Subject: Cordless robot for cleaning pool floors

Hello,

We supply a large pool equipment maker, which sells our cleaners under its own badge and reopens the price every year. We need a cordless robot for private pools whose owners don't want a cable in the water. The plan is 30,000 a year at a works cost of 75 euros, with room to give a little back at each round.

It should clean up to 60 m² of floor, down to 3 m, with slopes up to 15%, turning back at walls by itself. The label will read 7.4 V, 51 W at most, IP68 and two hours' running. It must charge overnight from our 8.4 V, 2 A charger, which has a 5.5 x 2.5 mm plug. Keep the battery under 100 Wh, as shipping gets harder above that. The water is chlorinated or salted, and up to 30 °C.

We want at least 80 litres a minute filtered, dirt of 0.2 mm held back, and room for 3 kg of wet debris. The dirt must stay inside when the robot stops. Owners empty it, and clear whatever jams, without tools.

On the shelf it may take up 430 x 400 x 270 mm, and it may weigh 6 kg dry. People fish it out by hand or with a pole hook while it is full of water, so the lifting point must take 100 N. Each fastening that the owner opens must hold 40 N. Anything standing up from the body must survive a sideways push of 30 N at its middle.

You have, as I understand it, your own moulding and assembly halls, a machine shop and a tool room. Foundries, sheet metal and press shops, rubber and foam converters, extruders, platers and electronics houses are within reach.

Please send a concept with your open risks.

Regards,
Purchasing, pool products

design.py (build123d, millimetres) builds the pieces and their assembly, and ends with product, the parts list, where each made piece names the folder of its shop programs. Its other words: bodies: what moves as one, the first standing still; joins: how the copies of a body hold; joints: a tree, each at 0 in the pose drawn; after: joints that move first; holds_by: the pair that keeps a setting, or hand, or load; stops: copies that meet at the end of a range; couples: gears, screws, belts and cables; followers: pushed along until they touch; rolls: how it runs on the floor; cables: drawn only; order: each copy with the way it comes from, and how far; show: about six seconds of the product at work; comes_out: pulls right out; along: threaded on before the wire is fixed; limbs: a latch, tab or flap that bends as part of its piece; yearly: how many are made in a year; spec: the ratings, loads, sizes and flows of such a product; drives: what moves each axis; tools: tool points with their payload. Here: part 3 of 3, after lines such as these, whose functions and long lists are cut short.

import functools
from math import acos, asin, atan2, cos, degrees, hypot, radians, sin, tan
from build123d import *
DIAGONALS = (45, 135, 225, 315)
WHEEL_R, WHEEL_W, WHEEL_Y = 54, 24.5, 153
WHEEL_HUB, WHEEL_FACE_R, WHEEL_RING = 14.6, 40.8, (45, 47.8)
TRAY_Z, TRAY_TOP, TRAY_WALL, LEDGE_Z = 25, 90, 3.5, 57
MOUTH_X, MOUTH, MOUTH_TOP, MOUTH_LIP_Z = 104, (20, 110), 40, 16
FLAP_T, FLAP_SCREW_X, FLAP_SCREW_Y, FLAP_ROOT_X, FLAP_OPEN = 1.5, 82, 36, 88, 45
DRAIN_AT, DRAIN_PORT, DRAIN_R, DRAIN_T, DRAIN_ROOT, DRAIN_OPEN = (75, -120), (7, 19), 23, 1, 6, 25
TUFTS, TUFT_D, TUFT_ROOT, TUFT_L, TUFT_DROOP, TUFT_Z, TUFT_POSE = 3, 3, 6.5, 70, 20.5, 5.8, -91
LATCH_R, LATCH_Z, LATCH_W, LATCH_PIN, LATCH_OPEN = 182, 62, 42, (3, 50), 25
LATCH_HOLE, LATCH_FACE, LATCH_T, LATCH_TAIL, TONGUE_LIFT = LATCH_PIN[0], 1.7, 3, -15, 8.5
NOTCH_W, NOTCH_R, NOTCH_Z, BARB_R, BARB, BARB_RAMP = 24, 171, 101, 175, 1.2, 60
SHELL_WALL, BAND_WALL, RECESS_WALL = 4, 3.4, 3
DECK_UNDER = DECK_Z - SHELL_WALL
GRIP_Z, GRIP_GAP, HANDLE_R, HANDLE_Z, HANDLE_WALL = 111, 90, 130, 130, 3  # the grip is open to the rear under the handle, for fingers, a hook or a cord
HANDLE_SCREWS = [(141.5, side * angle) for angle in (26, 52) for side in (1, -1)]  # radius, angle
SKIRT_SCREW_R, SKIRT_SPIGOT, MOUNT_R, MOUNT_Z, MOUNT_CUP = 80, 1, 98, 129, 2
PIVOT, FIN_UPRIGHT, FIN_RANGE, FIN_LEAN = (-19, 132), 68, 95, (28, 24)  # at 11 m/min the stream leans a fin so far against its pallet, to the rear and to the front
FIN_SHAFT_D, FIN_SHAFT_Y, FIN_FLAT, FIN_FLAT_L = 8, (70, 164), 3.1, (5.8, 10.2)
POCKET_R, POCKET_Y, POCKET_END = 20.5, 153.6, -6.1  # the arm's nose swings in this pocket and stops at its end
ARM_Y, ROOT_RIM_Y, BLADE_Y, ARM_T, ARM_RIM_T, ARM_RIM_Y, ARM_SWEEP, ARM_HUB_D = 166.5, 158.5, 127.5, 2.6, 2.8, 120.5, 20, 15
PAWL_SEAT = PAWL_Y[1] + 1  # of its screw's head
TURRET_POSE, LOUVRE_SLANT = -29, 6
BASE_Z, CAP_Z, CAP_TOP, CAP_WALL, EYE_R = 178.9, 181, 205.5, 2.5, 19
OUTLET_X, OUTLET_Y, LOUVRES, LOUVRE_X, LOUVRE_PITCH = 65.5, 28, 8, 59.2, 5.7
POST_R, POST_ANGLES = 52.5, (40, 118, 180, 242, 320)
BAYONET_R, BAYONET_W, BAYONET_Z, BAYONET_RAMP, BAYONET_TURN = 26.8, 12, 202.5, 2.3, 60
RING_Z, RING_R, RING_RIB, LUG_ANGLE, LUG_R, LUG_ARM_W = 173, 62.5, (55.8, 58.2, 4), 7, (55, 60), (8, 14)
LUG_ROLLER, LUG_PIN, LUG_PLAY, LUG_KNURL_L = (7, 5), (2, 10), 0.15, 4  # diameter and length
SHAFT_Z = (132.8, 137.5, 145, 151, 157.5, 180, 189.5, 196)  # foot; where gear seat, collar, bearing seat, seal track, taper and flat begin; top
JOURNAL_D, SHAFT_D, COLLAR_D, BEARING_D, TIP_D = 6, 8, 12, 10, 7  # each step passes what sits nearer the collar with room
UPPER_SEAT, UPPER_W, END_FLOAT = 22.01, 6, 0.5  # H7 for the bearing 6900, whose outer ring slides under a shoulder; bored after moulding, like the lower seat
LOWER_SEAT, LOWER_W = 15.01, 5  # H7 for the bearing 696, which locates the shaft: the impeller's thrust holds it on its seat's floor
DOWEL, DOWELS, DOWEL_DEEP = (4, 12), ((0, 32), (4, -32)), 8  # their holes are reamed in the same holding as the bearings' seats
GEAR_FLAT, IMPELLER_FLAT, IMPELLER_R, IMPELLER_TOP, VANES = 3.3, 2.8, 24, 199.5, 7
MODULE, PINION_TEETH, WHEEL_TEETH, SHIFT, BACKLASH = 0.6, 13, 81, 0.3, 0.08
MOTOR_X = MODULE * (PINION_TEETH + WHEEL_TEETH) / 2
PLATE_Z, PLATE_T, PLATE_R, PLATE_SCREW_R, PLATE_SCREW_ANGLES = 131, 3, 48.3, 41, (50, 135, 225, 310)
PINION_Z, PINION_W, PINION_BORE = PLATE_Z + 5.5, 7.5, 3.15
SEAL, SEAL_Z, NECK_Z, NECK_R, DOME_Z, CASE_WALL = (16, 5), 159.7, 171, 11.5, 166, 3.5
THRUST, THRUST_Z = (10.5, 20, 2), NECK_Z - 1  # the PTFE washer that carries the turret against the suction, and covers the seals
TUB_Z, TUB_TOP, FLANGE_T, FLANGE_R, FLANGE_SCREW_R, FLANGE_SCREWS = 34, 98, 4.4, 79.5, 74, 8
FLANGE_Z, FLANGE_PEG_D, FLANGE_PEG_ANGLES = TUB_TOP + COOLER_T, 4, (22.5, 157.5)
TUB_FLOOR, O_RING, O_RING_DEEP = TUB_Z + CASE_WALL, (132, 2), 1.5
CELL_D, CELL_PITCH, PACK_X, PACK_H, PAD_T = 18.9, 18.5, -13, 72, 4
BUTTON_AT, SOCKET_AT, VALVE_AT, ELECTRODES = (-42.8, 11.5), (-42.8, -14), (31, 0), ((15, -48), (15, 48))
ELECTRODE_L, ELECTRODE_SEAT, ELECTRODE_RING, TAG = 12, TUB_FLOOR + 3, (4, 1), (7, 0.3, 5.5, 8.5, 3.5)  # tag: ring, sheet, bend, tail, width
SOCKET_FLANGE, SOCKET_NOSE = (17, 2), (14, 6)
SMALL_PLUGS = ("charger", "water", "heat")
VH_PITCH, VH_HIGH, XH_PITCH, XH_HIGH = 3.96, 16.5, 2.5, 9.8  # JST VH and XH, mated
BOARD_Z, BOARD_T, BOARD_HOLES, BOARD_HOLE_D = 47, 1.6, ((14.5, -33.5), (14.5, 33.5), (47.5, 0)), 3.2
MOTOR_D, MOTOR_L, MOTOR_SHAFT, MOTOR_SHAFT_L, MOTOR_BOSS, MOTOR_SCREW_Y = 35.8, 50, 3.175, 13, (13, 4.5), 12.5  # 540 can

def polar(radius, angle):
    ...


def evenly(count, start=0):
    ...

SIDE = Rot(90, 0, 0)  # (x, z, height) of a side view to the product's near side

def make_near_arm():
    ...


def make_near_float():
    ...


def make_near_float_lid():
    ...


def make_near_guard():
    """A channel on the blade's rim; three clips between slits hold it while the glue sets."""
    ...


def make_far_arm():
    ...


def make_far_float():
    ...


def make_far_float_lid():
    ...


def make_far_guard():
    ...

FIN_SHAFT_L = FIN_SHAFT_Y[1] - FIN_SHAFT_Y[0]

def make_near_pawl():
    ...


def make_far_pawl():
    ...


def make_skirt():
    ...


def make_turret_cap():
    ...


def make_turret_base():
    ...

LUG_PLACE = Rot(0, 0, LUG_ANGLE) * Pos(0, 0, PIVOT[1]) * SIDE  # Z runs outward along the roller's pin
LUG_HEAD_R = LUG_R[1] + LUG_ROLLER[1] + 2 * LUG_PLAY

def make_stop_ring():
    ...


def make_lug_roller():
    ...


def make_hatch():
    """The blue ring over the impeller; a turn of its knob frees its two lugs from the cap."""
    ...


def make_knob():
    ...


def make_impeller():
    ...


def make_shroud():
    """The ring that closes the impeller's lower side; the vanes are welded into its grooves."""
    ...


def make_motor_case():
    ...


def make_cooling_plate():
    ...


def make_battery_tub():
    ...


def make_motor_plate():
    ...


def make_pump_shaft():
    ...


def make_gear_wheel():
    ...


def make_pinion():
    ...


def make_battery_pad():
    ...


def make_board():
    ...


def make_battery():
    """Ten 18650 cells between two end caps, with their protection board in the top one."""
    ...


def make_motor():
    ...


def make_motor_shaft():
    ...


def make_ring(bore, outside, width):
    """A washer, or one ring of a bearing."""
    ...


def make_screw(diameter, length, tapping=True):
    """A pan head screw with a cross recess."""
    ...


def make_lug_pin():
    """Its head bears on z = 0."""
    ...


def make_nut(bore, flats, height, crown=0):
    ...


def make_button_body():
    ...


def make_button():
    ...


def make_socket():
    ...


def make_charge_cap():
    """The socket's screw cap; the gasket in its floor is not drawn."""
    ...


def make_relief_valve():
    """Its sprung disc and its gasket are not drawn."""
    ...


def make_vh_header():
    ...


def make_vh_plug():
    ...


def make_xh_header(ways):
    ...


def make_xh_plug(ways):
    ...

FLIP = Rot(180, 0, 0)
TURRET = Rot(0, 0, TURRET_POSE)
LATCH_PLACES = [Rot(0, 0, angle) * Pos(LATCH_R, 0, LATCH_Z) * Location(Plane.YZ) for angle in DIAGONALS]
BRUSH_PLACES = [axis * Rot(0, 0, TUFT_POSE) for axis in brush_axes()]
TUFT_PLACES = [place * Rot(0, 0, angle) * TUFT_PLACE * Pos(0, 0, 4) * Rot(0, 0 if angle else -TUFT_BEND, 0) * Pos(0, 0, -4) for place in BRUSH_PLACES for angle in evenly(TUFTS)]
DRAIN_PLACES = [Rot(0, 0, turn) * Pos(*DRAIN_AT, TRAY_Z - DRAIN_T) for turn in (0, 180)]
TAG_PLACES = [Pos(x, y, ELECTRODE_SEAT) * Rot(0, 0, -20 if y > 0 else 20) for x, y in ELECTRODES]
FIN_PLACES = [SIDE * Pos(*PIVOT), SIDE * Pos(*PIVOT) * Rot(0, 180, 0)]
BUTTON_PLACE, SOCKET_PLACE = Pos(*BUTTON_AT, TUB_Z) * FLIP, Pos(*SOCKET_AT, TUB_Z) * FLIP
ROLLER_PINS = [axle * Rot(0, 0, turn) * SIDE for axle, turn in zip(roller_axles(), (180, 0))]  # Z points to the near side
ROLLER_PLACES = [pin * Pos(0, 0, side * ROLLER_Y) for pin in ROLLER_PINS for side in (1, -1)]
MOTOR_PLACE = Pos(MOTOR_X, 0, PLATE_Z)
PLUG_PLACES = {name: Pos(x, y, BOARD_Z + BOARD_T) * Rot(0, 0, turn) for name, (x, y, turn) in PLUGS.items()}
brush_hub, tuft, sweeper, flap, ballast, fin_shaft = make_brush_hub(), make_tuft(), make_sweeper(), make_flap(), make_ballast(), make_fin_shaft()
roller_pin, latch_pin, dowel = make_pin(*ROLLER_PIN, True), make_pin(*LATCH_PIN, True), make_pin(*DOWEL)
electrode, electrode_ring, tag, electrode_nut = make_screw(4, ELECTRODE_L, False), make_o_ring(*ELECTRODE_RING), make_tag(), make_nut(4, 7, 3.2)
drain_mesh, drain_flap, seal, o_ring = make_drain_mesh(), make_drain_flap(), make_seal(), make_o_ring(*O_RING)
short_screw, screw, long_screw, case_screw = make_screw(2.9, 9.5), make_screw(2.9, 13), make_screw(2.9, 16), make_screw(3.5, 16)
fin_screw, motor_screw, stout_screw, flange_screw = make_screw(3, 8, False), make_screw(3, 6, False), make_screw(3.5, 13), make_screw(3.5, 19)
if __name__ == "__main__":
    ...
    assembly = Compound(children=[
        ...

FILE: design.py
        *[Pos(*polar(*at), HANDLE_Z - RECESS_WALL) * FLIP * stout_screw for at in HANDLE_SCREWS],  # Handle screw
        make_skirt(),  # Skirt-1
        *[Pos(*polar(SKIRT_SCREW_R, angle), DECK_UNDER) * FLIP * screw for angle in DIAGONALS],  # Skirt screw
        TURRET * make_turret_cap(),  # Turret cap-1
        TURRET * make_turret_base(),  # Turret base-1
        TURRET * make_stop_ring(),  # Stop ring-1
        TURRET * LUG_PLACE * Pos(0, 0, LUG_R[1] + LUG_PLAY) * make_lug_roller(),  # Lug roller-1
        TURRET * LUG_PLACE * Pos(0, 0, LUG_HEAD_R) * make_lug_pin(),  # Lug pin-1
        Pos(0, 0, THRUST_Z) * make_ring(*THRUST),  # Thrust washer-1
        TURRET * make_hatch(),  # Hatch ring-1
        TURRET * make_knob(),  # Knob-1
        *[TURRET * Pos(*polar(POST_R, angle), RING_Z) * FLIP * long_screw for angle in POST_ANGLES],  # Turret screw
        SIDE * make_near_arm(),  # Near arm-1
        SIDE * make_far_arm(),  # Far arm-1
        SIDE * make_near_float(),  # Near float-1
        SIDE * make_far_float(),  # Far float-1
        SIDE * make_near_float_lid(),  # Near float lid-1
        SIDE * make_far_float_lid(),  # Far float lid-1
        SIDE * make_near_guard(),  # Near guard-1
        SIDE * make_far_guard(),  # Far guard-1
        FIN_PLACES[0] * make_near_pawl(),  # Near pawl-1
        FIN_PLACES[0] * make_far_pawl(),  # Far pawl-1
        *[place * Pos(0, 0, FIN_SHAFT_Y[0]) * fin_shaft for place in FIN_PLACES],  # Fin shaft
        *[place * Pos(0, 0, PAWL_SEAT) * FLIP * fin_screw for place in FIN_PLACES],  # Fin screw
        *[place * Pos(0, 0, ARM_Y) * fin_screw for place in FIN_PLACES],  # Fin screw
        make_motor_case(),  # Motor case-1
        make_battery_tub(),  # Battery tub-1
        Pos(0, 0, TUB_TOP) * make_cooling_plate(),  # Cooling plate-1
        *[Pos(0, 0, z) * o_ring for z in (TUB_TOP - O_RING_DEEP / 2, FLANGE_Z + O_RING_DEEP / 2)],  # O-ring
        *[Pos(*polar(FLANGE_SCREW_R, angle), TUB_TOP - FLANGE_T) * FLIP * flange_screw for angle in evenly(FLANGE_SCREWS)],  # Flange screw
        *[Pos(*polar(MOUNT_R, angle), MOUNT_Z - 3) * FLIP * case_screw for angle in DIAGONALS],  # Mount screw
        make_motor_plate(),  # Motor plate-1
        *[Pos(*polar(PLATE_SCREW_R, angle), PLATE_Z) * FLIP * screw for angle in PLATE_SCREW_ANGLES],  # Plate screw
        *[Pos(*at, PLATE_Z + PLATE_T + DOWEL_DEEP - 0.5 - DOWEL[1]) * dowel for at in DOWELS],  # Plate dowel
        MOTOR_PLACE * make_motor(),  # Motor-1
        MOTOR_PLACE * make_motor_shaft(),  # Motor shaft-1
        *[MOTOR_PLACE * Pos(0, side * MOTOR_SCREW_Y, PLATE_T) * motor_screw for side in (1, -1)],  # Motor screw
        Pos(MOTOR_X, 0, PINION_Z) * Rot(0, 0, 180 + 180 / PINION_TEETH) * make_pinion(),  # Pinion-1
        make_gear_wheel(),  # Gear wheel-1
        make_pump_shaft(),  # Pump shaft-1
        Pos(0, 0, SHAFT_Z[3]) * make_ring(BEARING_D, 13.8, UPPER_W),  # Upper bearing inner-1
        Pos(0, 0, SHAFT_Z[3]) * make_ring(13.9, 22, UPPER_W),  # Upper bearing outer-1
        Pos(0, 0, SHAFT_Z[1] - LOWER_W) * make_ring(JOURNAL_D, 8.9, LOWER_W),  # Lower bearing inner-1
        Pos(0, 0, SHAFT_Z[1] - LOWER_W) * make_ring(9, 15, LOWER_W),  # Lower bearing outer-1
        *[Pos(0, 0, SEAL_Z + k * SEAL[1]) * seal for k in (0, 1)],  # Shaft seal
        make_impeller(),  # Impeller-1
        make_shroud(),  # Impeller shroud-1
        Pos(0, 0, IMPELLER_TOP) * make_screw(3, 10, False),  # Impeller screw-1
        Pos(0, 0, TUB_FLOOR) * make_battery(),  # Battery-1
        Pos(PACK_X, 0, TUB_FLOOR + PACK_H) * make_battery_pad(),  # Battery pad-1
        Pos(0, 0, BOARD_Z) * make_board(),  # Control board-1
        *[Pos(*at, BOARD_Z + BOARD_T) * short_screw for at in BOARD_HOLES],  # Board screw
        *[PLUG_PLACES[name] * make_vh_header() for name in ("battery", "motor")],  # Power header
        *[PLUG_PLACES[name] * make_vh_plug() for name in ("battery", "motor")],  # Power plug
        *[PLUG_PLACES[name] * make_xh_header(2) for name in SMALL_PLUGS],  # Small header
        *[PLUG_PLACES[name] * make_xh_plug(2) for name in SMALL_PLUGS],  # Small plug
        PLUG_PLACES["switch"] * make_xh_header(4),  # Switch header-1
        PLUG_PLACES["switch"] * make_xh_plug(4),  # Switch plug-1
        BUTTON_PLACE * make_button_body(),  # Switch body-1
        BUTTON_PLACE * make_button(),  # Switch button-1
        Pos(*BUTTON_AT, TUB_FLOOR) * Rot(0, 0, 30) * make_nut(16, 18, 3),  # Switch nut-1
        SOCKET_PLACE * make_socket(),  # Charging socket-1
        Pos(*SOCKET_AT, TUB_FLOOR) * Rot(0, 0, 30) * make_nut(12, 14, 4.3),  # Socket nut-1
        SOCKET_PLACE * make_charge_cap(),  # Charging cap-1
        Pos(*VALVE_AT, TUB_Z) * FLIP * make_relief_valve(),  # Relief valve-1
        Pos(*VALVE_AT, TUB_FLOOR) * make_nut(12, 15, 3),  # Valve nut-1
        *[Pos(*at, TUB_Z) * FLIP * electrode for at in ELECTRODES],  # Water electrode
        *[Pos(*at, TUB_Z + 0.375 * ELECTRODE_RING[1]) * electrode_ring for at in ELECTRODES],  # Electrode ring
        *[place * tag for place in TAG_PLACES],  # Electrode tag
        *[place * Pos(0, 0, TAG[1]) * electrode_nut for place in TAG_PLACES],  # Electrode nut
    ])

GREY, DARK, BLUE, DEEP_BLUE, PALE = "#667177 plastic", "#4d5559 plastic", "#0a6fd0 plastic", "#12409c plastic", "#c4c4c0 plastic"
STEEL = {"material": "stainless steel 316", "finish": "stainless steel"}


def made(folder, material, finish, **more):
    return {"folder": folder, "material": material, "finish": finish, **more}


def thread(male, d, pitch, start, end):
    return {"male": male, "d": d, "pitch": pitch, "from": start, "to": end}


def copies(name, *numbers):
    return [f"{name}-{k}" for k in numbers]


def series(name, first, last):
    return copies(name, *range(first, last + 1))


def put(names, way=None, travel=40, **more):
    return {"put": names if isinstance(names, list) else [names], **({"from": list(way), "travel": travel} if way else {}), **more}


def hinge(name, on, at, axis, **more):
    return {"name": name, "type": "hinge", "on": on, "moves": name, "at": list(at), "axis": list(axis), **more}


ABOVE, BELOW, NEAR, FAR = (0, 0, 1), (0, 0, -1), (0, -1, 0), (0, 1, 0)
SIDES = (("near", "Near", 1, NEAR, FAR), ("far", "Far", 2, FAR, NEAR))
ROLLERS = ["front near roller", "front far roller", "rear near roller", "rear far roller"]
LATCHES = [f"latch {k}" for k in (1, 2, 3, 4)]
OPEN = {name: LATCH_OPEN for name in LATCHES}
TANGENTS = [(*polar(1, angle + 90), 0) for angle in DIAGONALS]
MOTOR = "small brushed DC motor 540, 7.2 V, 16000 rpm"
SWITCH = "sealed panel push button 16 mm, momentary, lit, IP68, operating force 7 N"  # too stiff for the water to press it at the pool's floor
SOCKET = "sealed DC barrel socket, panel 5.5 x 2.5, M12, 24 V 5 A, with screw cap, IP68"
VALVE = "pressure relief valve M12 for battery housings, IP68, opens outward at 0.3 bar, with nut"
RATIO = WHEEL_TEETH / PINION_TEETH
ABEAM = -LUG_ANGLE - TURRET_POSE  # the turret's turn at which its lug points to the near side
HEADERS, PLUG_COPIES = ([*series(f"Power {part}", 1, 2), *series(f"Small {part}", 1, 3), f"Switch {part}-1"] for part in ("header", "plug"))
TURRET_COPIES = ["Turret cap-1", "Turret base-1", "Stop ring-1", "Lug pin-1", "Hatch ring-1", "Knob-1", *series("Turret screw", 1, 5)]
ELECTRODE_COPIES = [copy for name in ("Water electrode", "Electrode ring", "Electrode tag", "Electrode nut") for copy in series(name, 1, 2)]
TAG_ENDS = [(place * Pos(TAG[2], 0, TAG[3])).position for place in TAG_PLACES]
PACK_SIDE, PACK_LEAD_Z, MOTOR_TAGS = PACK_X + (CELL_PITCH + CELL_D) / 2, TUB_TOP - 7, PLATE_Z - MOTOR_L - 6


def fins(angle):
    return {"near fin": angle, "far fin": angle}


def way_of(place):
    return [round(v, 4) for v in place.z_axis.direction]


def lug_at(side, radius):
    """The turret's turn at which the lug's roller stands so far behind a fin's pivot."""
    angle = degrees(asin((PIVOT[0] + radius) / (LUG_R[1] + LUG_ROLLER[1] / 2)))
    return ABEAM + (angle if side == "near" else 180 - angle)


def run(mm):
    """The robot so far ahead, with its brushes dragged round."""
    turn = degrees(mm / (TUFT_ROOT + TUFT_L * cos(radians(TUFT_DROOP))))
    return {"roll": mm, "near brush": turn, "far brush": -turn}


def lead(d, colour, start, way, over, plug, pin=0):
    """A cable inside the power unit, from a part to its plug on the board; pin: half pitches from the plug's middle."""
    pitch, high = (VH_PITCH, VH_HIGH) if plug in ("battery", "motor") else (XH_PITCH, XH_HIGH)
    end = ["top", (PLUG_PLACES[plug] * Pos(pin * pitch / 2, 0, high)).position, BELOW]
    return {"d": d, "finish": f"{colour} rubber", "through": [["top", start, way], *[["top", point] for point in over], end]}


product = {
    "name": "Cordless pool cleaning robot",
    "yearly": 30000,
    "pieces": {
        "Tray": made("tray", "PC", "smoke grey clear"),
        "Filter frame": made("filter_frame", "PP-GF30", PALE),
        "Filter mesh": made("filter_mesh", "fabric", "white fabric"),
        "Inlet flap": made("inlet_flap", "silicone", "light grey rubber"),
        "Ballast plate": made("ballast_plate", **STEEL),
        "Drain flap": made("drain_flap", "silicone", "light grey rubber"),
        "Drain mesh": made("drain_mesh", "fabric", "white fabric"),
        "Sweeper": made("sweeper", "rubber EPDM", "black rubber"),
        "Brush hub": made("brush_hub", "PP", BLUE),
        "Wheel": made("wheel", "PP", GREY),
        "Tyre": made("tyre", "TPE", BLUE),
        "Wheel cap": made("wheel_cap", "PP", GREY),
        "Roller": made("roller", "acetal (POM)", DARK),
        "Latch": made("latch", "PC", "clear"),
        "Shell": made("shell", "PVC", GREY),
        "Handle": made("handle", "PVC", GREY),
        "Trim arc": made("trim_arc", "ASA", DEEP_BLUE),
        "Skirt": made("skirt", "PC", "clear"),
        "Turret cap": made("turret_cap", "PC", "clear"),
        "Turret base": made("turret_base", "PC", "clear"),
        "Stop ring": made("stop_ring", "PC", "clear"),
        "Lug roller": made("lug_roller", "acetal (POM)", PALE),
        "Hatch ring": made("hatch_ring", "ABS", DEEP_BLUE),
        "Knob": made("knob", "PC", "clear"),
        **{f"{Side} arm": made(f"{side}_arm", "PC", "clear") for side, Side, *_ in SIDES},
        **{f"{Side} float": made(f"{side}_float", "PVC", DARK) for side, Side, *_ in SIDES},
        **{f"{Side} float lid": made(f"{side}_float_lid", "PVC", DARK) for side, Side, *_ in SIDES},
        **{f"{Side} guard": made(f"{side}_guard", "ASA", DARK) for side, Side, *_ in SIDES},
        **{f"{Side} pawl": made(f"{side}_pawl", "acetal (POM)", PALE) for side, Side, *_ in SIDES},
        "Fin shaft": made("fin_shaft", **STEEL),
        "Motor case": made("motor_case", "PVC", "#1f5fc0 plastic"),
        "Battery tub": made("battery_tub", "PVC", GREY),
        "Cooling plate": made("cooling_plate", "aluminium 5052-H32", "anodised aluminium"),
        "Motor plate": made("motor_plate", "PA6-GF30", "black plastic"),
        "Pinion": made("pinion", "brass C360", "brass"),
        "Gear wheel": made("gear_wheel", "acetal (POM)", "white plastic"),
        "Pump shaft": made("pump_shaft", "stainless steel 316", "nickel"),  # 25 um of high-phosphorus electroless nickel, for the seals' lips
        "Impeller": made("impeller", "PP-GF30", "#8f9db5 plastic"),
        "Impeller shroud": made("impeller_shroud", "PP-GF30", "#8f9db5 plastic"),
        "Battery pad": made("battery_pad", "foam", "black foam"),
        "Control board": made("control_board", "FR4", "green"),
        "Brush tuft": {"bought": "tuft of nylon bristles 3 x 70", "material": "nylon bristles", "finish": "black plastic", "grams": 0.6},
        "Wide washer": {"bought": "large washer ISO7093 M3.5, 11 x 0.8, stainless A4", **STEEL, "grams": 0.5},
        **{f"{use} screw": {"bought": "TAPPING 2.9x13", **STEEL} for use in ("Flap", "Drain", "Brush", "Sweeper", "Skirt", "Plate")},
        "Turret screw": {"bought": "TAPPING 2.9x16", **STEEL},
        "Board screw": {"bought": "TAPPING 2.9x9.5", **STEEL},
        **{f"{use} screw": {"bought": f"TAPPING 3.5x{length}", **STEEL} for use, length in (("Ballast", 13), ("Handle", 13), ("Mount", 16), ("Flange", 19))},
        # the fin, motor and impeller screws have a locking patch on their threads, which is not drawn
        "Fin screw": {"bought": "ISO7045 M3x8", **STEEL},
        "Motor screw": {"bought": "ISO7045 M3x6"},
        "Impeller screw": {"bought": "ISO7045 M3x10", **STEEL},
        "Axle bolt": {"bought": "ISO7380 M6x30", **STEEL},
        "Axle sleeve": {"bought": "round spacer M6 x 15, bore 6.2, outside 8, stainless A4", **STEEL, "grams": 2.4},
        "Axle washer": {"bought": "ISO7089 M6", **STEEL},
        "Axle nut": {"bought": "ISO7040 M6", **STEEL},
        "Roller pin": {"bought": "knurled pin 4 x 50, stainless A4", **STEEL, "grams": 5},
        "Latch pin": {"bought": "knurled pin 3 x 50, stainless A4", **STEEL, "grams": 2.8},
        "Lug pin": {"bought": "knurled pin 2 x 10, round head, stainless A4", **STEEL, "grams": 0.3},
        "Plate dowel": {"bought": "ISO2338 4x12"},
        "Water electrode": {"bought": "ISO7045 M4x12", **STEEL},
        "Electrode ring": {"bought": "ORING 4x1", "material": "rubber EPDM"},
        "Electrode tag": {"bought": "solder tag M4, tail bent up 90 deg", "material": "brass, tinned", "finish": "tinned", "grams": 0.147},
        "Electrode nut": {"bought": "ISO4032 M4", **STEEL},
        "O-ring": {"bought": "ORING 132x2", "material": "rubber EPDM"},
        # the room between the two seals is packed with grease
        "Shaft seal": {"bought": "rotary shaft seal 8 x 16 x 5, type AS, FKM, stainless spring", "material": "rubber FKM", "finish": "black rubber", "grams": 1.7},
        "Thrust washer": {"bought": "ptfe washer M10, 10.5 x 20 x 2", "material": "ptfe", "finish": "white plastic", "grams": 0.99},
        "Upper bearing inner": {"bought": "BEARING 6900"},
        "Upper bearing outer": {"bought": "BEARING 6900"},
        "Lower bearing inner": {"bought": "BEARING 696"},
        "Lower bearing outer": {"bought": "BEARING 696"},
        "Motor": {"bought": MOTOR, "material": "steel", "finish": "zinc steel", "grams": 158.4,
                  "threads": [thread(False, 3, 0.5, [0, side * MOTOR_SCREW_Y, 0], [0, side * MOTOR_SCREW_Y, -3]) for side in (1, -1)]},
        "Motor shaft": {"bought": MOTOR, "material": "steel", "finish": "steel", "grams": 1},
        "Battery": {"bought": "lithium-ion battery pack 7.4 V 13 Ah, 2S5P 18650, with protection board and thermistor, leads", "finish": "#3a8fd0 plastic", "grams": 490},
        **{f"{use} {part}": {"bought": f"connector JST {kind}, header and plug", "material": "PA6", "finish": "white plastic", "grams": grams}
           for use, kind, grams in (("Power", "VH, 2 ways, 10 A", 0.7), ("Small", "XH, 2 ways, 3 A", 0.2), ("Switch", "XH, 4 ways, 3 A", 0.4)) for part in ("header", "plug")},
        "Switch body": {"bought": SWITCH, **STEEL, "grams": 13.7, "threads": [thread(True, 16, 1, [0, 0, 0], [0, 0, -15])]},
        "Switch button": {"bought": SWITCH, **STEEL, "grams": 2.3},
        "Switch nut": {"bought": SWITCH, "material": "nickel brass", "finish": "nickel", "grams": 2.4, "threads": [thread(False, 16, 1, [0, 0, 0], [0, 0, 3])]},
        "Charging socket": {"bought": SOCKET, "material": "PA6-GF30", "finish": "black plastic", "grams": 3.6,
                            "threads": [thread(True, 12, 1, [0, 0, -14], [0, 0, 0]), thread(True, SOCKET_NOSE[0], 1, [0, 0, SOCKET_FLANGE[1]], [0, 0, SOCKET_FLANGE[1] + SOCKET_NOSE[1]])]},
        "Charging cap": {"bought": SOCKET, "material": "PA6-GF30", "finish": "black plastic", "grams": 1.1,
                         "threads": [thread(False, SOCKET_NOSE[0], 1, [0, 0, SOCKET_FLANGE[1] + 0.5], [0, 0, SOCKET_FLANGE[1] + SOCKET_NOSE[1]])]},
        "Socket nut": {"bought": SOCKET, "material": "nickel brass", "finish": "nickel", "grams": 2.1, "threads": [thread(False, 12, 1, [0, 0, 0], [0, 0, 4.3])]},
        "Relief valve": {"bought": VALVE, "material": "PA6-GF30", "finish": "black plastic", "grams": 2.8, "threads": [thread(True, 12, 1.5, [0, 0, 0], [0, 0, -9])]},
        "Valve nut": {"bought": VALVE, "material": "nickel brass", "finish": "nickel", "grams": 2.1, "threads": [thread(False, 12, 1.5, [0, 0, 0], [0, 0, 3])]},
    },
    "bodies": {
        "tray": ["Tray-1"],
        "filter": ["Filter frame-1", "Filter mesh-1"],
        "top": ["Shell-1", "Trim arc-1", "Handle-1", *series("Handle screw", 1, 4), "Skirt-1", *series("Skirt screw", 1, 4), "Motor case-1", "Cooling plate-1", "Battery tub-1",
                *series("O-ring", 1, 2), *series("Flange screw", 1, FLANGE_SCREWS), *series("Mount screw", 1, 4), "Motor plate-1", *series("Plate screw", 1, 4), *series("Plate dowel", 1, 2),
                "Motor-1", *series("Motor screw", 1, 2), "Upper bearing outer-1", "Lower bearing outer-1", *series("Shaft seal", 1, 2), "Thrust washer-1",
                "Battery-1", "Battery pad-1", "Control board-1", *series("Board screw", 1, 3), "Switch body-1", "Switch nut-1", "Charging socket-1", "Socket nut-1",
                "Charging cap-1", "Relief valve-1", "Valve nut-1", *ELECTRODE_COPIES, *HEADERS, *PLUG_COPIES],
        "impeller": ["Impeller-1", "Impeller shroud-1", "Impeller screw-1", "Pump shaft-1", "Gear wheel-1", "Upper bearing inner-1", "Lower bearing inner-1"],
        "rotor": ["Motor shaft-1", "Pinion-1"],
        "turret": TURRET_COPIES,
        "lug roller": ["Lug roller-1"],
        "button": ["Switch button-1"],
        **{f"{side} fin": [f"{Side} {part}-1" for part in ("arm", "float", "float lid", "guard", "pawl")] + [f"Fin shaft-{k}", *copies("Fin screw", k, k + 2)] for side, Side, k, *_ in SIDES},
        **{f"{side} wheel": [f"Wheel-{k}", f"Tyre-{k}", f"Wheel cap-{k}"] for side, _, k, *_ in SIDES},
        **{f"{side} brush": [f"Brush hub-{k}", *series("Brush tuft", 3 * k - 2, 3 * k)] for side, _, k, *_ in SIDES},
        **{name: [f"Roller-{k}"] for k, name in enumerate(ROLLERS, 1)},
        **{name: [f"Latch-{k}"] for k, name in enumerate(LATCHES, 1)},
    },
    "joins": [
        ["Filter frame-1", "Filter mesh-1", "overmould"], ["Trim arc-1", "Shell-1", "glue"], ["Knob-1", "Hatch ring-1", "glue"],
        ["Battery pad-1", "Battery-1", "glue"], ["Impeller shroud-1", "Impeller-1", "weld"],
        ["Cooling plate-1", "Motor-1", "glue"],  # with heat-conducting silicone
        ["Pinion-1", "Motor shaft-1", "press"], ["Gear wheel-1", "Pump shaft-1", "press"], ["Lug pin-1", "Stop ring-1", "press"],
        *[[f"{name}-{k}", "Motor case-1", "press"] for name in ("Shaft seal", "Plate dowel") for k in (1, 2)],
        ["Upper bearing inner-1", "Pump shaft-1", "press"], ["Lower bearing inner-1", "Pump shaft-1", "press"],
        *[[header, "Control board-1", "solder"] for header in HEADERS],
        *[[f"Power plug-{k}", f"Power header-{k}", "snap"] for k in (1, 2)],
        *[[f"Latch pin-{k}", "Tray-1", "press"] for k in (1, 2, 3, 4)],
        *[[f"Brush tuft-{k + 1}", f"Brush hub-{k // TUFTS + 1}", "press"] for k in range(2 * TUFTS)],  # each tuft is folded and driven in with a wire anchor
        *[join for _, Side, k, *_ in SIDES for join in (
            [f"Tyre-{k}", f"Wheel-{k}", "overmould"], [f"Wheel cap-{k}", f"Wheel-{k}", "snap"], [f"Roller pin-{k}", "Tray-1", "press"], [f"Drain mesh-{k}", "Tray-1", "glue"],
            [f"{Side} float-1", f"{Side} float lid-1", "weld"], [f"{Side} float lid-1", f"{Side} arm-1", "glue"], [f"{Side} guard-1", f"{Side} arm-1", "glue"])],
    ],
    "joints": [
        {"name": "top", "type": "slide", "on": "tray", "moves": "top", "at": [0, 0, TRAY_TOP], "axis": ABOVE, "range": [0, 120], "comes_out": True, "holds_by": "hand", "after": OPEN},
        {"name": "filter", "type": "slide", "on": "tray", "moves": "filter", "at": [0, 0, LEDGE_Z], "axis": ABOVE, "range": [0, 40], "comes_out": True, "holds_by": "hand", "after": {**OPEN, "top": 120}},
        hinge("impeller", "top", (0, 0, SHAFT_Z[3]), ABOVE),
        hinge("rotor", "top", (MOTOR_X, 0, PLATE_Z), ABOVE),
        hinge("turret", "top", (0, 0, THRUST_Z), ABOVE),  # turned by the swirl, 0.06 N m; under water the pawls hold it
        hinge("lug roller", "turret", (TURRET * LUG_PLACE * Pos(0, 0, LUG_R[1] + LUG_ROLLER[1] / 2)).position, way_of(TURRET * LUG_PLACE)),
        {"name": "button", "type": "slide", "on": "top", "moves": "button", "at": [*BUTTON_AT, TUB_Z], "axis": ABOVE, "range": [0, 2.5]},
        *[hinge(f"{side} fin", "top", (PIVOT[0], out[1] * POCKET_Y, PIVOT[1]), NEAR, range=[0, FIN_RANGE], holds_by="load") for side, _, _, out, _ in SIDES],
        *[hinge(f"{side} wheel", "tray", (0, out[1] * (WHEEL_Y + WHEEL_HUB / 2), WHEEL_R), FAR) for side, _, _, out, _ in SIDES],
        *[hinge(f"{side} brush", "tray", place.position, way_of(place)) for (side, *_), place in zip(SIDES, BRUSH_PLACES)],
        *[hinge(name, "tray", place.position, way_of(place * FLIP)) for name, place in zip(ROLLERS, ROLLER_PLACES)],
        *[hinge(name, "tray", LATCH_PLACES[k].position, TANGENTS[k], range=[0, LATCH_OPEN], holds_by=[f"tongue {k + 1}", "Shell-1"]) for k, name in enumerate(LATCHES)],
    ],
    "limbs": [
        *[{"name": f"tongue {k}", "of": f"Latch-{k}", "box": [[-7.5, NOTCH_Z - LATCH_Z - BARB - 0.5, -12], [7.5, NOTCH_Z - LATCH_Z + 3, LATCH_FACE]],
           "at": [*polar(LATCH_R + LATCH_FACE, DIAGONALS[k - 1]), NOTCH_Z + 1], "axis": TANGENTS[k - 1], "range": [0, TONGUE_LIFT]} for k in (1, 2, 3, 4)],
        *[{"name": f"flap {k}", "of": f"Inlet flap-{k}", "box": [[FLAP_ROOT_X, -70, -1], [130, 70, 3]], "at": [end * FLAP_ROOT_X, 0, MOUTH_TOP + FLAP_T], "axis": [0, -end, 0],
           "range": [0, FLAP_OPEN]} for k, end in ((1, 1), (2, -1))],
        *[{"name": f"drain {k} {wing}", "of": f"Drain flap-{k}", "box": [[min(ends), -30, -1], [max(ends), 30, 2]], "at": (place * Pos(ends[0], 0, 0)).position,
           "axis": (place * Rot(0, 0, turn)).y_axis.direction, "range": [0, DRAIN_OPEN]} for k, place in enumerate(DRAIN_PLACES, 1)
          for wing, turn, ends in (("outer", 0, (DRAIN_ROOT, 30)), ("inner", 180, (-DRAIN_ROOT, -30)))],
    ],
    "followers": [{"joint": f"tongue {k}", "between": [f"tongue {k}", "Shell-1"], "toward": -1} for k in (1, 2, 3, 4)],
    "stops": [
        *[{"joint": f"{side} fin", "at": at, "between": [f"{Side} arm-1", "Shell-1"]} for side, Side, *_ in SIDES for at in (0, FIN_RANGE)],
        *[{"joint": name, "at": LATCH_OPEN, "between": [f"Latch-{k}", "Tray-1"]} for k, name in enumerate(LATCHES, 1)],
    ],
    "couples": [{"follows": "rotor", "drive": "impeller", "ratio": -RATIO, "between": ["Pinion-1", "Gear wheel-1"]}],
    # the motor is rated 0.03 N m and stalls at 0.2; the gears pass 92%. At 100 l/min impeller and seal ask 0.12 N m at 2,430 rpm
    "drives": [{"joint": "impeller", "by": ["Motor-1", "Motor shaft-1"], "rated": 0.17, "peak": 1.1, "speed": 14300}],
    "tools": [{"on": "Tray-1", "at": [0, 0, LEDGE_Z], "payload_kg": 3}],  # 3 litres of wet debris
    "rolls": {"along": [-1, 0, 0], "wheels": [["near wheel", "Tyre-1"], ["far wheel", "Tyre-2"], *[[name, f"Roller-{k}"] for k, name in enumerate(ROLLERS, 1)]]},
    # Rails: the pack gives 7.4 V, 5.8 A at work, through the 10 A fuse F1; U1 makes 5 V, 30 mA, for the controller U2, from the pack or the charger, whichever is higher.
    # Charging: a standard 8.4 V, 2 A constant-current, constant-voltage charger feeds plug J3 (2 x 0.33 mm2), the 3 A fuse F2 and the switch Q3, Q4. U2 shuts that switch only
    # while the charger gives under 8.6 V and the pack's thermistor (plug J6) reads 0 to 45 C, and opens it when the pack is full.
    # Pump motor: MOSFET Q1, which starts it softly, holds the robot to 43 W and cuts off at stall (shunt R3, amplifier U3) or with the pack over 55 C, with diode D1; plug J2, two 1.25 mm2 leads, looped so that the tub can be lowered.
    # U2 rests the pump for 3 s in every two minutes, which frees a lug that grit holds on its pallet. Pack: plug J1, two 1.25 mm2 leads.
    # Start and stop button with its lamp: plug J4, four leads. Water electrodes: plug J5; without water Q1 stays off. No brake, no encoder, and no lead crosses a joint.
    "cables": [
        *[lead(2.4, colour, (PACK_SIDE, y, PACK_LEAD_Z), (1, 0, 0), [(26, y + 3, 89), (43 - 2 * pin, 22, 80)], "battery", pin) for colour, y, pin in (("red", 24, -1), ("black", 29, 1))],
        *[lead(1, "grey", (PACK_SIDE, pin - 18.5, PACK_LEAD_Z - 21), (1, 0, 0), [(11, pin - 16, 69), (14.5 + pin, -10, 65)], "heat", pin) for pin in (-1, 1)],
        lead(2.4, "red", (MOTOR_X, -12, MOTOR_TAGS), BELOW, [(25, -20, 67), (19, -33, 74), (20, -42, 87), (29, -39, 93), (38, -31, 89), (43, -22, 77)], "motor", -1),
        lead(2.4, "black", (MOTOR_X, 12, MOTOR_TAGS), BELOW, [(27, 3, 66), (22, -12, 68), (15, -24, 76), (14, -31, 88), (22, -29, 94), (32, -26, 90), (39, -21, 77)], "motor", 1),
        *[lead(1.2, colour, (BUTTON_AT[0] + x, BUTTON_AT[1] + y, TUB_Z + 33), ABOVE, [(-42, 30, 76 + 1.3 * k), (-28, 47.5, 76 + 1.3 * k), (-12, 52, 76 + 1.3 * k), (6, 48, 74 + 1.3 * k), (19 + 2 * k, 38, 69 + 1.3 * k)],
               "switch", 2 * k - 3) for k, (colour, x, y) in enumerate((("yellow", 0, 4), ("black", 0, -4), ("green", 4, 0), ("black", -4, 0)))],
        *[lead(1.6, colour, (SOCKET_AT[0], SOCKET_AT[1] + y, TUB_Z + 18.5), ABOVE, [(-42, -27, 71 + pin), (-28, -47.5, 75 + pin), (-12, -52, 75 + pin), (6, -48, 73 + pin), (19 - pin, -39, 68 - pin)],
               "charger", pin) for colour, y, pin in (("red", 0, -1), ("black", -4, 1))],
        lead(1.2, "white", TAG_ENDS[0], ABOVE, [(16, -41, 60), (10, -28, 62), (9, -8, 62), (12, 12, 66)], "water", -1),
        lead(1.2, "white", TAG_ENDS[1], ABOVE, [(17, 40, 61), (16, 29, 66)], "water", 1),
    ],
    "order": [
        put("Tray-1"),
        put(series("Drain mesh", 1, 2), ABOVE, 70), put(series("Drain flap", 1, 2), BELOW), put(series("Wide washer", 11, 12), BELOW), put(series("Drain screw", 1, 2), BELOW),
        put(series("Ballast plate", 1, 2), ABOVE, 70), put(series("Wide washer", 7, 10), ABOVE, 70), put(series("Ballast screw", 1, 4), ABOVE, 70),
        put(series("Inlet flap", 1, 2), ABOVE, 60), put(series("Wide washer", 1, 4), ABOVE, 60), put(series("Flap screw", 1, 4), ABOVE, 70),
        put(series("Sweeper", 1, 2), BELOW), put(series("Sweeper screw", 1, 4), BELOW),

        *[step for side, _, k, out, inward in SIDES for step in (
            {"group": f"{side} brush", "steps": [put(f"Brush hub-{k}"), *[put(f"Brush tuft-{n + 1}", way_of(TUFT_PLACES[n]), 20) for n in range(TUFTS * (k - 1), TUFTS * k)]]},
            put(f"@{side} brush", way_of(BRUSH_PLACES[k - 1] * FLIP)), put(f"Wide washer-{k + 4}", BELOW), put(f"Brush screw-{k}", BELOW),
            {"group": f"{side} wheel", "steps": [put(f"Wheel-{k}"), put(f"Tyre-{k}", in_place="poured")]},  # injected on to the wheel
            put(f"Axle washer-{k}", out), put(f"@{side} wheel", out), put(f"Axle sleeve-{k}", out), put(f"Axle bolt-{k}", out, 50),
            put(f"Axle washer-{k + 2}", inward, 14), put(f"Axle nut-{k}", inward, 14), put(f"Wheel cap-{k}", out, 20))],
        put(series("Roller", 1, 4), BELOW), *[put(f"Roller pin-{k}", way_of(place), 60) for k, place in enumerate(ROLLER_PINS, 1)],
        {"group": "filter", "steps": [put("Filter mesh-1"), put("Filter frame-1", BELOW)]},  # injected on to the mesh in the mould
        put("@filter", ABOVE, 50),
        {"group": "top", "steps": [
            put("Shell-1"), put("Trim arc-1", ABOVE), put("Handle-1", ABOVE), put(series("Handle screw", 1, 4), BELOW, 90),
            *[step for side, Side, k, out, inward in SIDES for step in (
                {"group": f"{side} pawl", "steps": [put(f"Fin shaft-{k}"), put(f"{Side} pawl-1", inward, 12), put(f"Fin screw-{k}", inward, 20)]},
                put(f"@{side} pawl", path=[[0, inward[1] * FIN_SHAFT_L, 0], [0, 0, -90]]),  # from inside the shell, outward through its bearings
                {"group": f"{side} fin", "steps": [
                    put(f"{Side} arm-1"), put(f"{Side} guard-1", (0.64, 0, 0.77), 30),
                    {"group": f"{side} float", "steps": [put(f"{Side} float lid-1"), put(f"{Side} float-1", out, 20)]}, put(f"@{side} float", out, 20)]},
                put(f"@{side} fin", out, 110), put(f"Fin screw-{k + 2}", out, 20))],
            {"group": "turret", "steps": [
                {"group": "lug", "steps": [put("Stop ring-1"), put("Lug roller-1", BELOW, 20), put("Lug pin-1", way_of(TURRET * LUG_PLACE), 20)]},
                put("@lug"), put("Skirt-1", ABOVE, 60), put("Turret base-1", ABOVE), put("Turret cap-1", ABOVE), put(series("Turret screw", 1, 5), BELOW, 60)]},
            put("@turret", ABOVE, 60), put(series("Skirt screw", 1, 4), BELOW, 110),
            {"group": "power unit", "steps": [
                put("Motor case-1"), put(series("Plate dowel", 1, 2), BELOW, 60),
                {"group": "shaft", "steps": [put("Pump shaft-1"), put(["Upper bearing outer-1", "Upper bearing inner-1"], ABOVE, 50)]},
                put("@shaft", BELOW, 100),  # for gear wheel and lower bearing the shaft stands on its tip
                put("Gear wheel-1", BELOW, 50), put(["Lower bearing outer-1", "Lower bearing inner-1"], BELOW, 50),
                {"group": "drive", "steps": [
                    put("Motor plate-1"), {"group": "motor", "steps": [put(["Motor-1", "Motor shaft-1"])]}, put("@motor", BELOW, 60), put(series("Motor screw", 1, 2), ABOVE, 20),
                    put("Pinion-1", ABOVE, 20)]},
                put("@drive", BELOW, 70), put(series("Plate screw", 1, 4), BELOW, 70),
                put("Shaft seal-1", ABOVE, 40), put("Shaft seal-2", ABOVE, 40), put("Thrust washer-1", ABOVE, 40),  # the seals go on last, down the shaft's taper
                put("O-ring-2", BELOW, 40), put("Cooling plate-1", BELOW, 40),
                {"group": "tub", "steps": [
                    put("Battery tub-1"), put(["Switch body-1", "Switch button-1"], BELOW, 50), put("Switch nut-1", ABOVE, 80), put("Charging socket-1", BELOW), put("Socket nut-1", ABOVE, 80),
                    put("Relief valve-1", BELOW), put("Valve nut-1", ABOVE, 80), put(series("Electrode ring", 1, 2), BELOW, 20), put(series("Water electrode", 1, 2), BELOW, 20),
                    put(series("Electrode tag", 1, 2), ABOVE, 80), put(series("Electrode nut", 1, 2), ABOVE, 80),
                    {"group": "board", "steps": [put("Control board-1"), put(HEADERS, ABOVE, 10)]}, put("@board", ABOVE, 70), put(series("Board screw", 1, 3), ABOVE, 70),
                    put("Battery-1", ABOVE, 80), put("Battery pad-1", ABOVE, 20), put(PLUG_COPIES, ABOVE, 60), put("O-ring-1", ABOVE, 20), put("Charging cap-1", BELOW, 20)]},
                put("@tub", BELOW, 70), put(series("Flange screw", 1, FLANGE_SCREWS), BELOW, 90)]},
            put("@power unit", BELOW, 150), put(series("Mount screw", 1, 4), BELOW, 120),
            {"group": "impeller", "steps": [put("Impeller-1"), put("Impeller shroud-1", BELOW, 10)]}, put("@impeller", ABOVE),
            put("Impeller screw-1", ABOVE),
            {"group": "hatch", "steps": [put("Hatch ring-1"), put("Knob-1", ABOVE, 20)]}, put("@hatch", ABOVE, 20, turn={"at": [0, 0, CAP_TOP], "axis": ABOVE, "angle": -BAYONET_TURN})]},  # a bayonet that wedges tight
        put("@top", ABOVE, 90),
        *[step for k in range(4) for step in (put(f"Latch-{k + 1}", path=[[0, 0, 1], [*polar(30, DIAGONALS[k]), 0]]), put(f"Latch pin-{k + 1}", TANGENTS[k], 60))],
    ],
    # under water the floats rise and the near pawl catches the turret, whose lug leans the fin and drops on to the second pallet; the robot runs and meets a wall;
    # the fins stand up, the turret swings round to the far pawl, and the robot runs back
    "show": [
        {"move": {**fins(FIN_UPRIGHT), "impeller": 720}, "seconds": 0.9},
        {"move": {"turret": lug_at("near", 6), "impeller": 1080, "flap 1": FLAP_OPEN, "flap 2": FLAP_OPEN}, "seconds": 0.3},
        {"move": {**fins(FIN_UPRIGHT - FIN_LEAN[0]), "turret": lug_at("near", 11), "lug roller": 90, **run(40), "impeller": 1800}, "seconds": 0.5},
        {"move": {"turret": lug_at("near", 18.8), **run(60), "impeller": 1920}, "seconds": 0.1, "steady": True},
        {"move": {**run(290), "impeller": 3360}, "seconds": 1.2, "steady": True},
        {"move": {**fins(FIN_UPRIGHT - 13), "turret": lug_at("near", 19.6), "lug roller": 0, "impeller": 3660}, "seconds": 0.3},
        {"move": {**fins(FIN_UPRIGHT), "turret": lug_at("near", 22), "impeller": 3840}, "seconds": 0.2},
        {"move": {"turret": lug_at("far", 27), "impeller": 4560}, "seconds": 0.6},
        {"move": {**fins(FIN_UPRIGHT + FIN_LEAN[1]), "turret": lug_at("far", 23), "lug roller": 90, **run(250), "impeller": 5280}, "seconds": 0.5},
        {"move": {"turret": lug_at("far", 15), **run(230), "impeller": 5400}, "seconds": 0.1, "steady": True},
        {"move": {**run(0), "impeller": 6840}, "seconds": 1.2, "steady": True},
    ],
    "spec": {
        "size": [385, 355, 239], "grams": 5200, "volts": 7.4, "watts": 51, "ip": 68, "run_hours": 2,
        "loads": [{"joint": "near fin", "newtons": 30}, {"joint": "latch 1", "newtons": 40},
                  {"on": "Handle-1", "newtons": 100, "way": ABOVE, "at": [HANDLE_SCREWS[0][0], 0, HANDLE_Z]}],  # the robot full of water
        "flows": [{"of": "water", "bar": 0.1, "in": [MOUTH_X, 0, TRAY_Z + 2], "out": [*polar(OUTLET_X - 1.5, TURRET_POSE), 192], "open": {"flap 1": FLAP_OPEN, "flap 2": FLAP_OPEN}, "bore": 3}],
    },
}
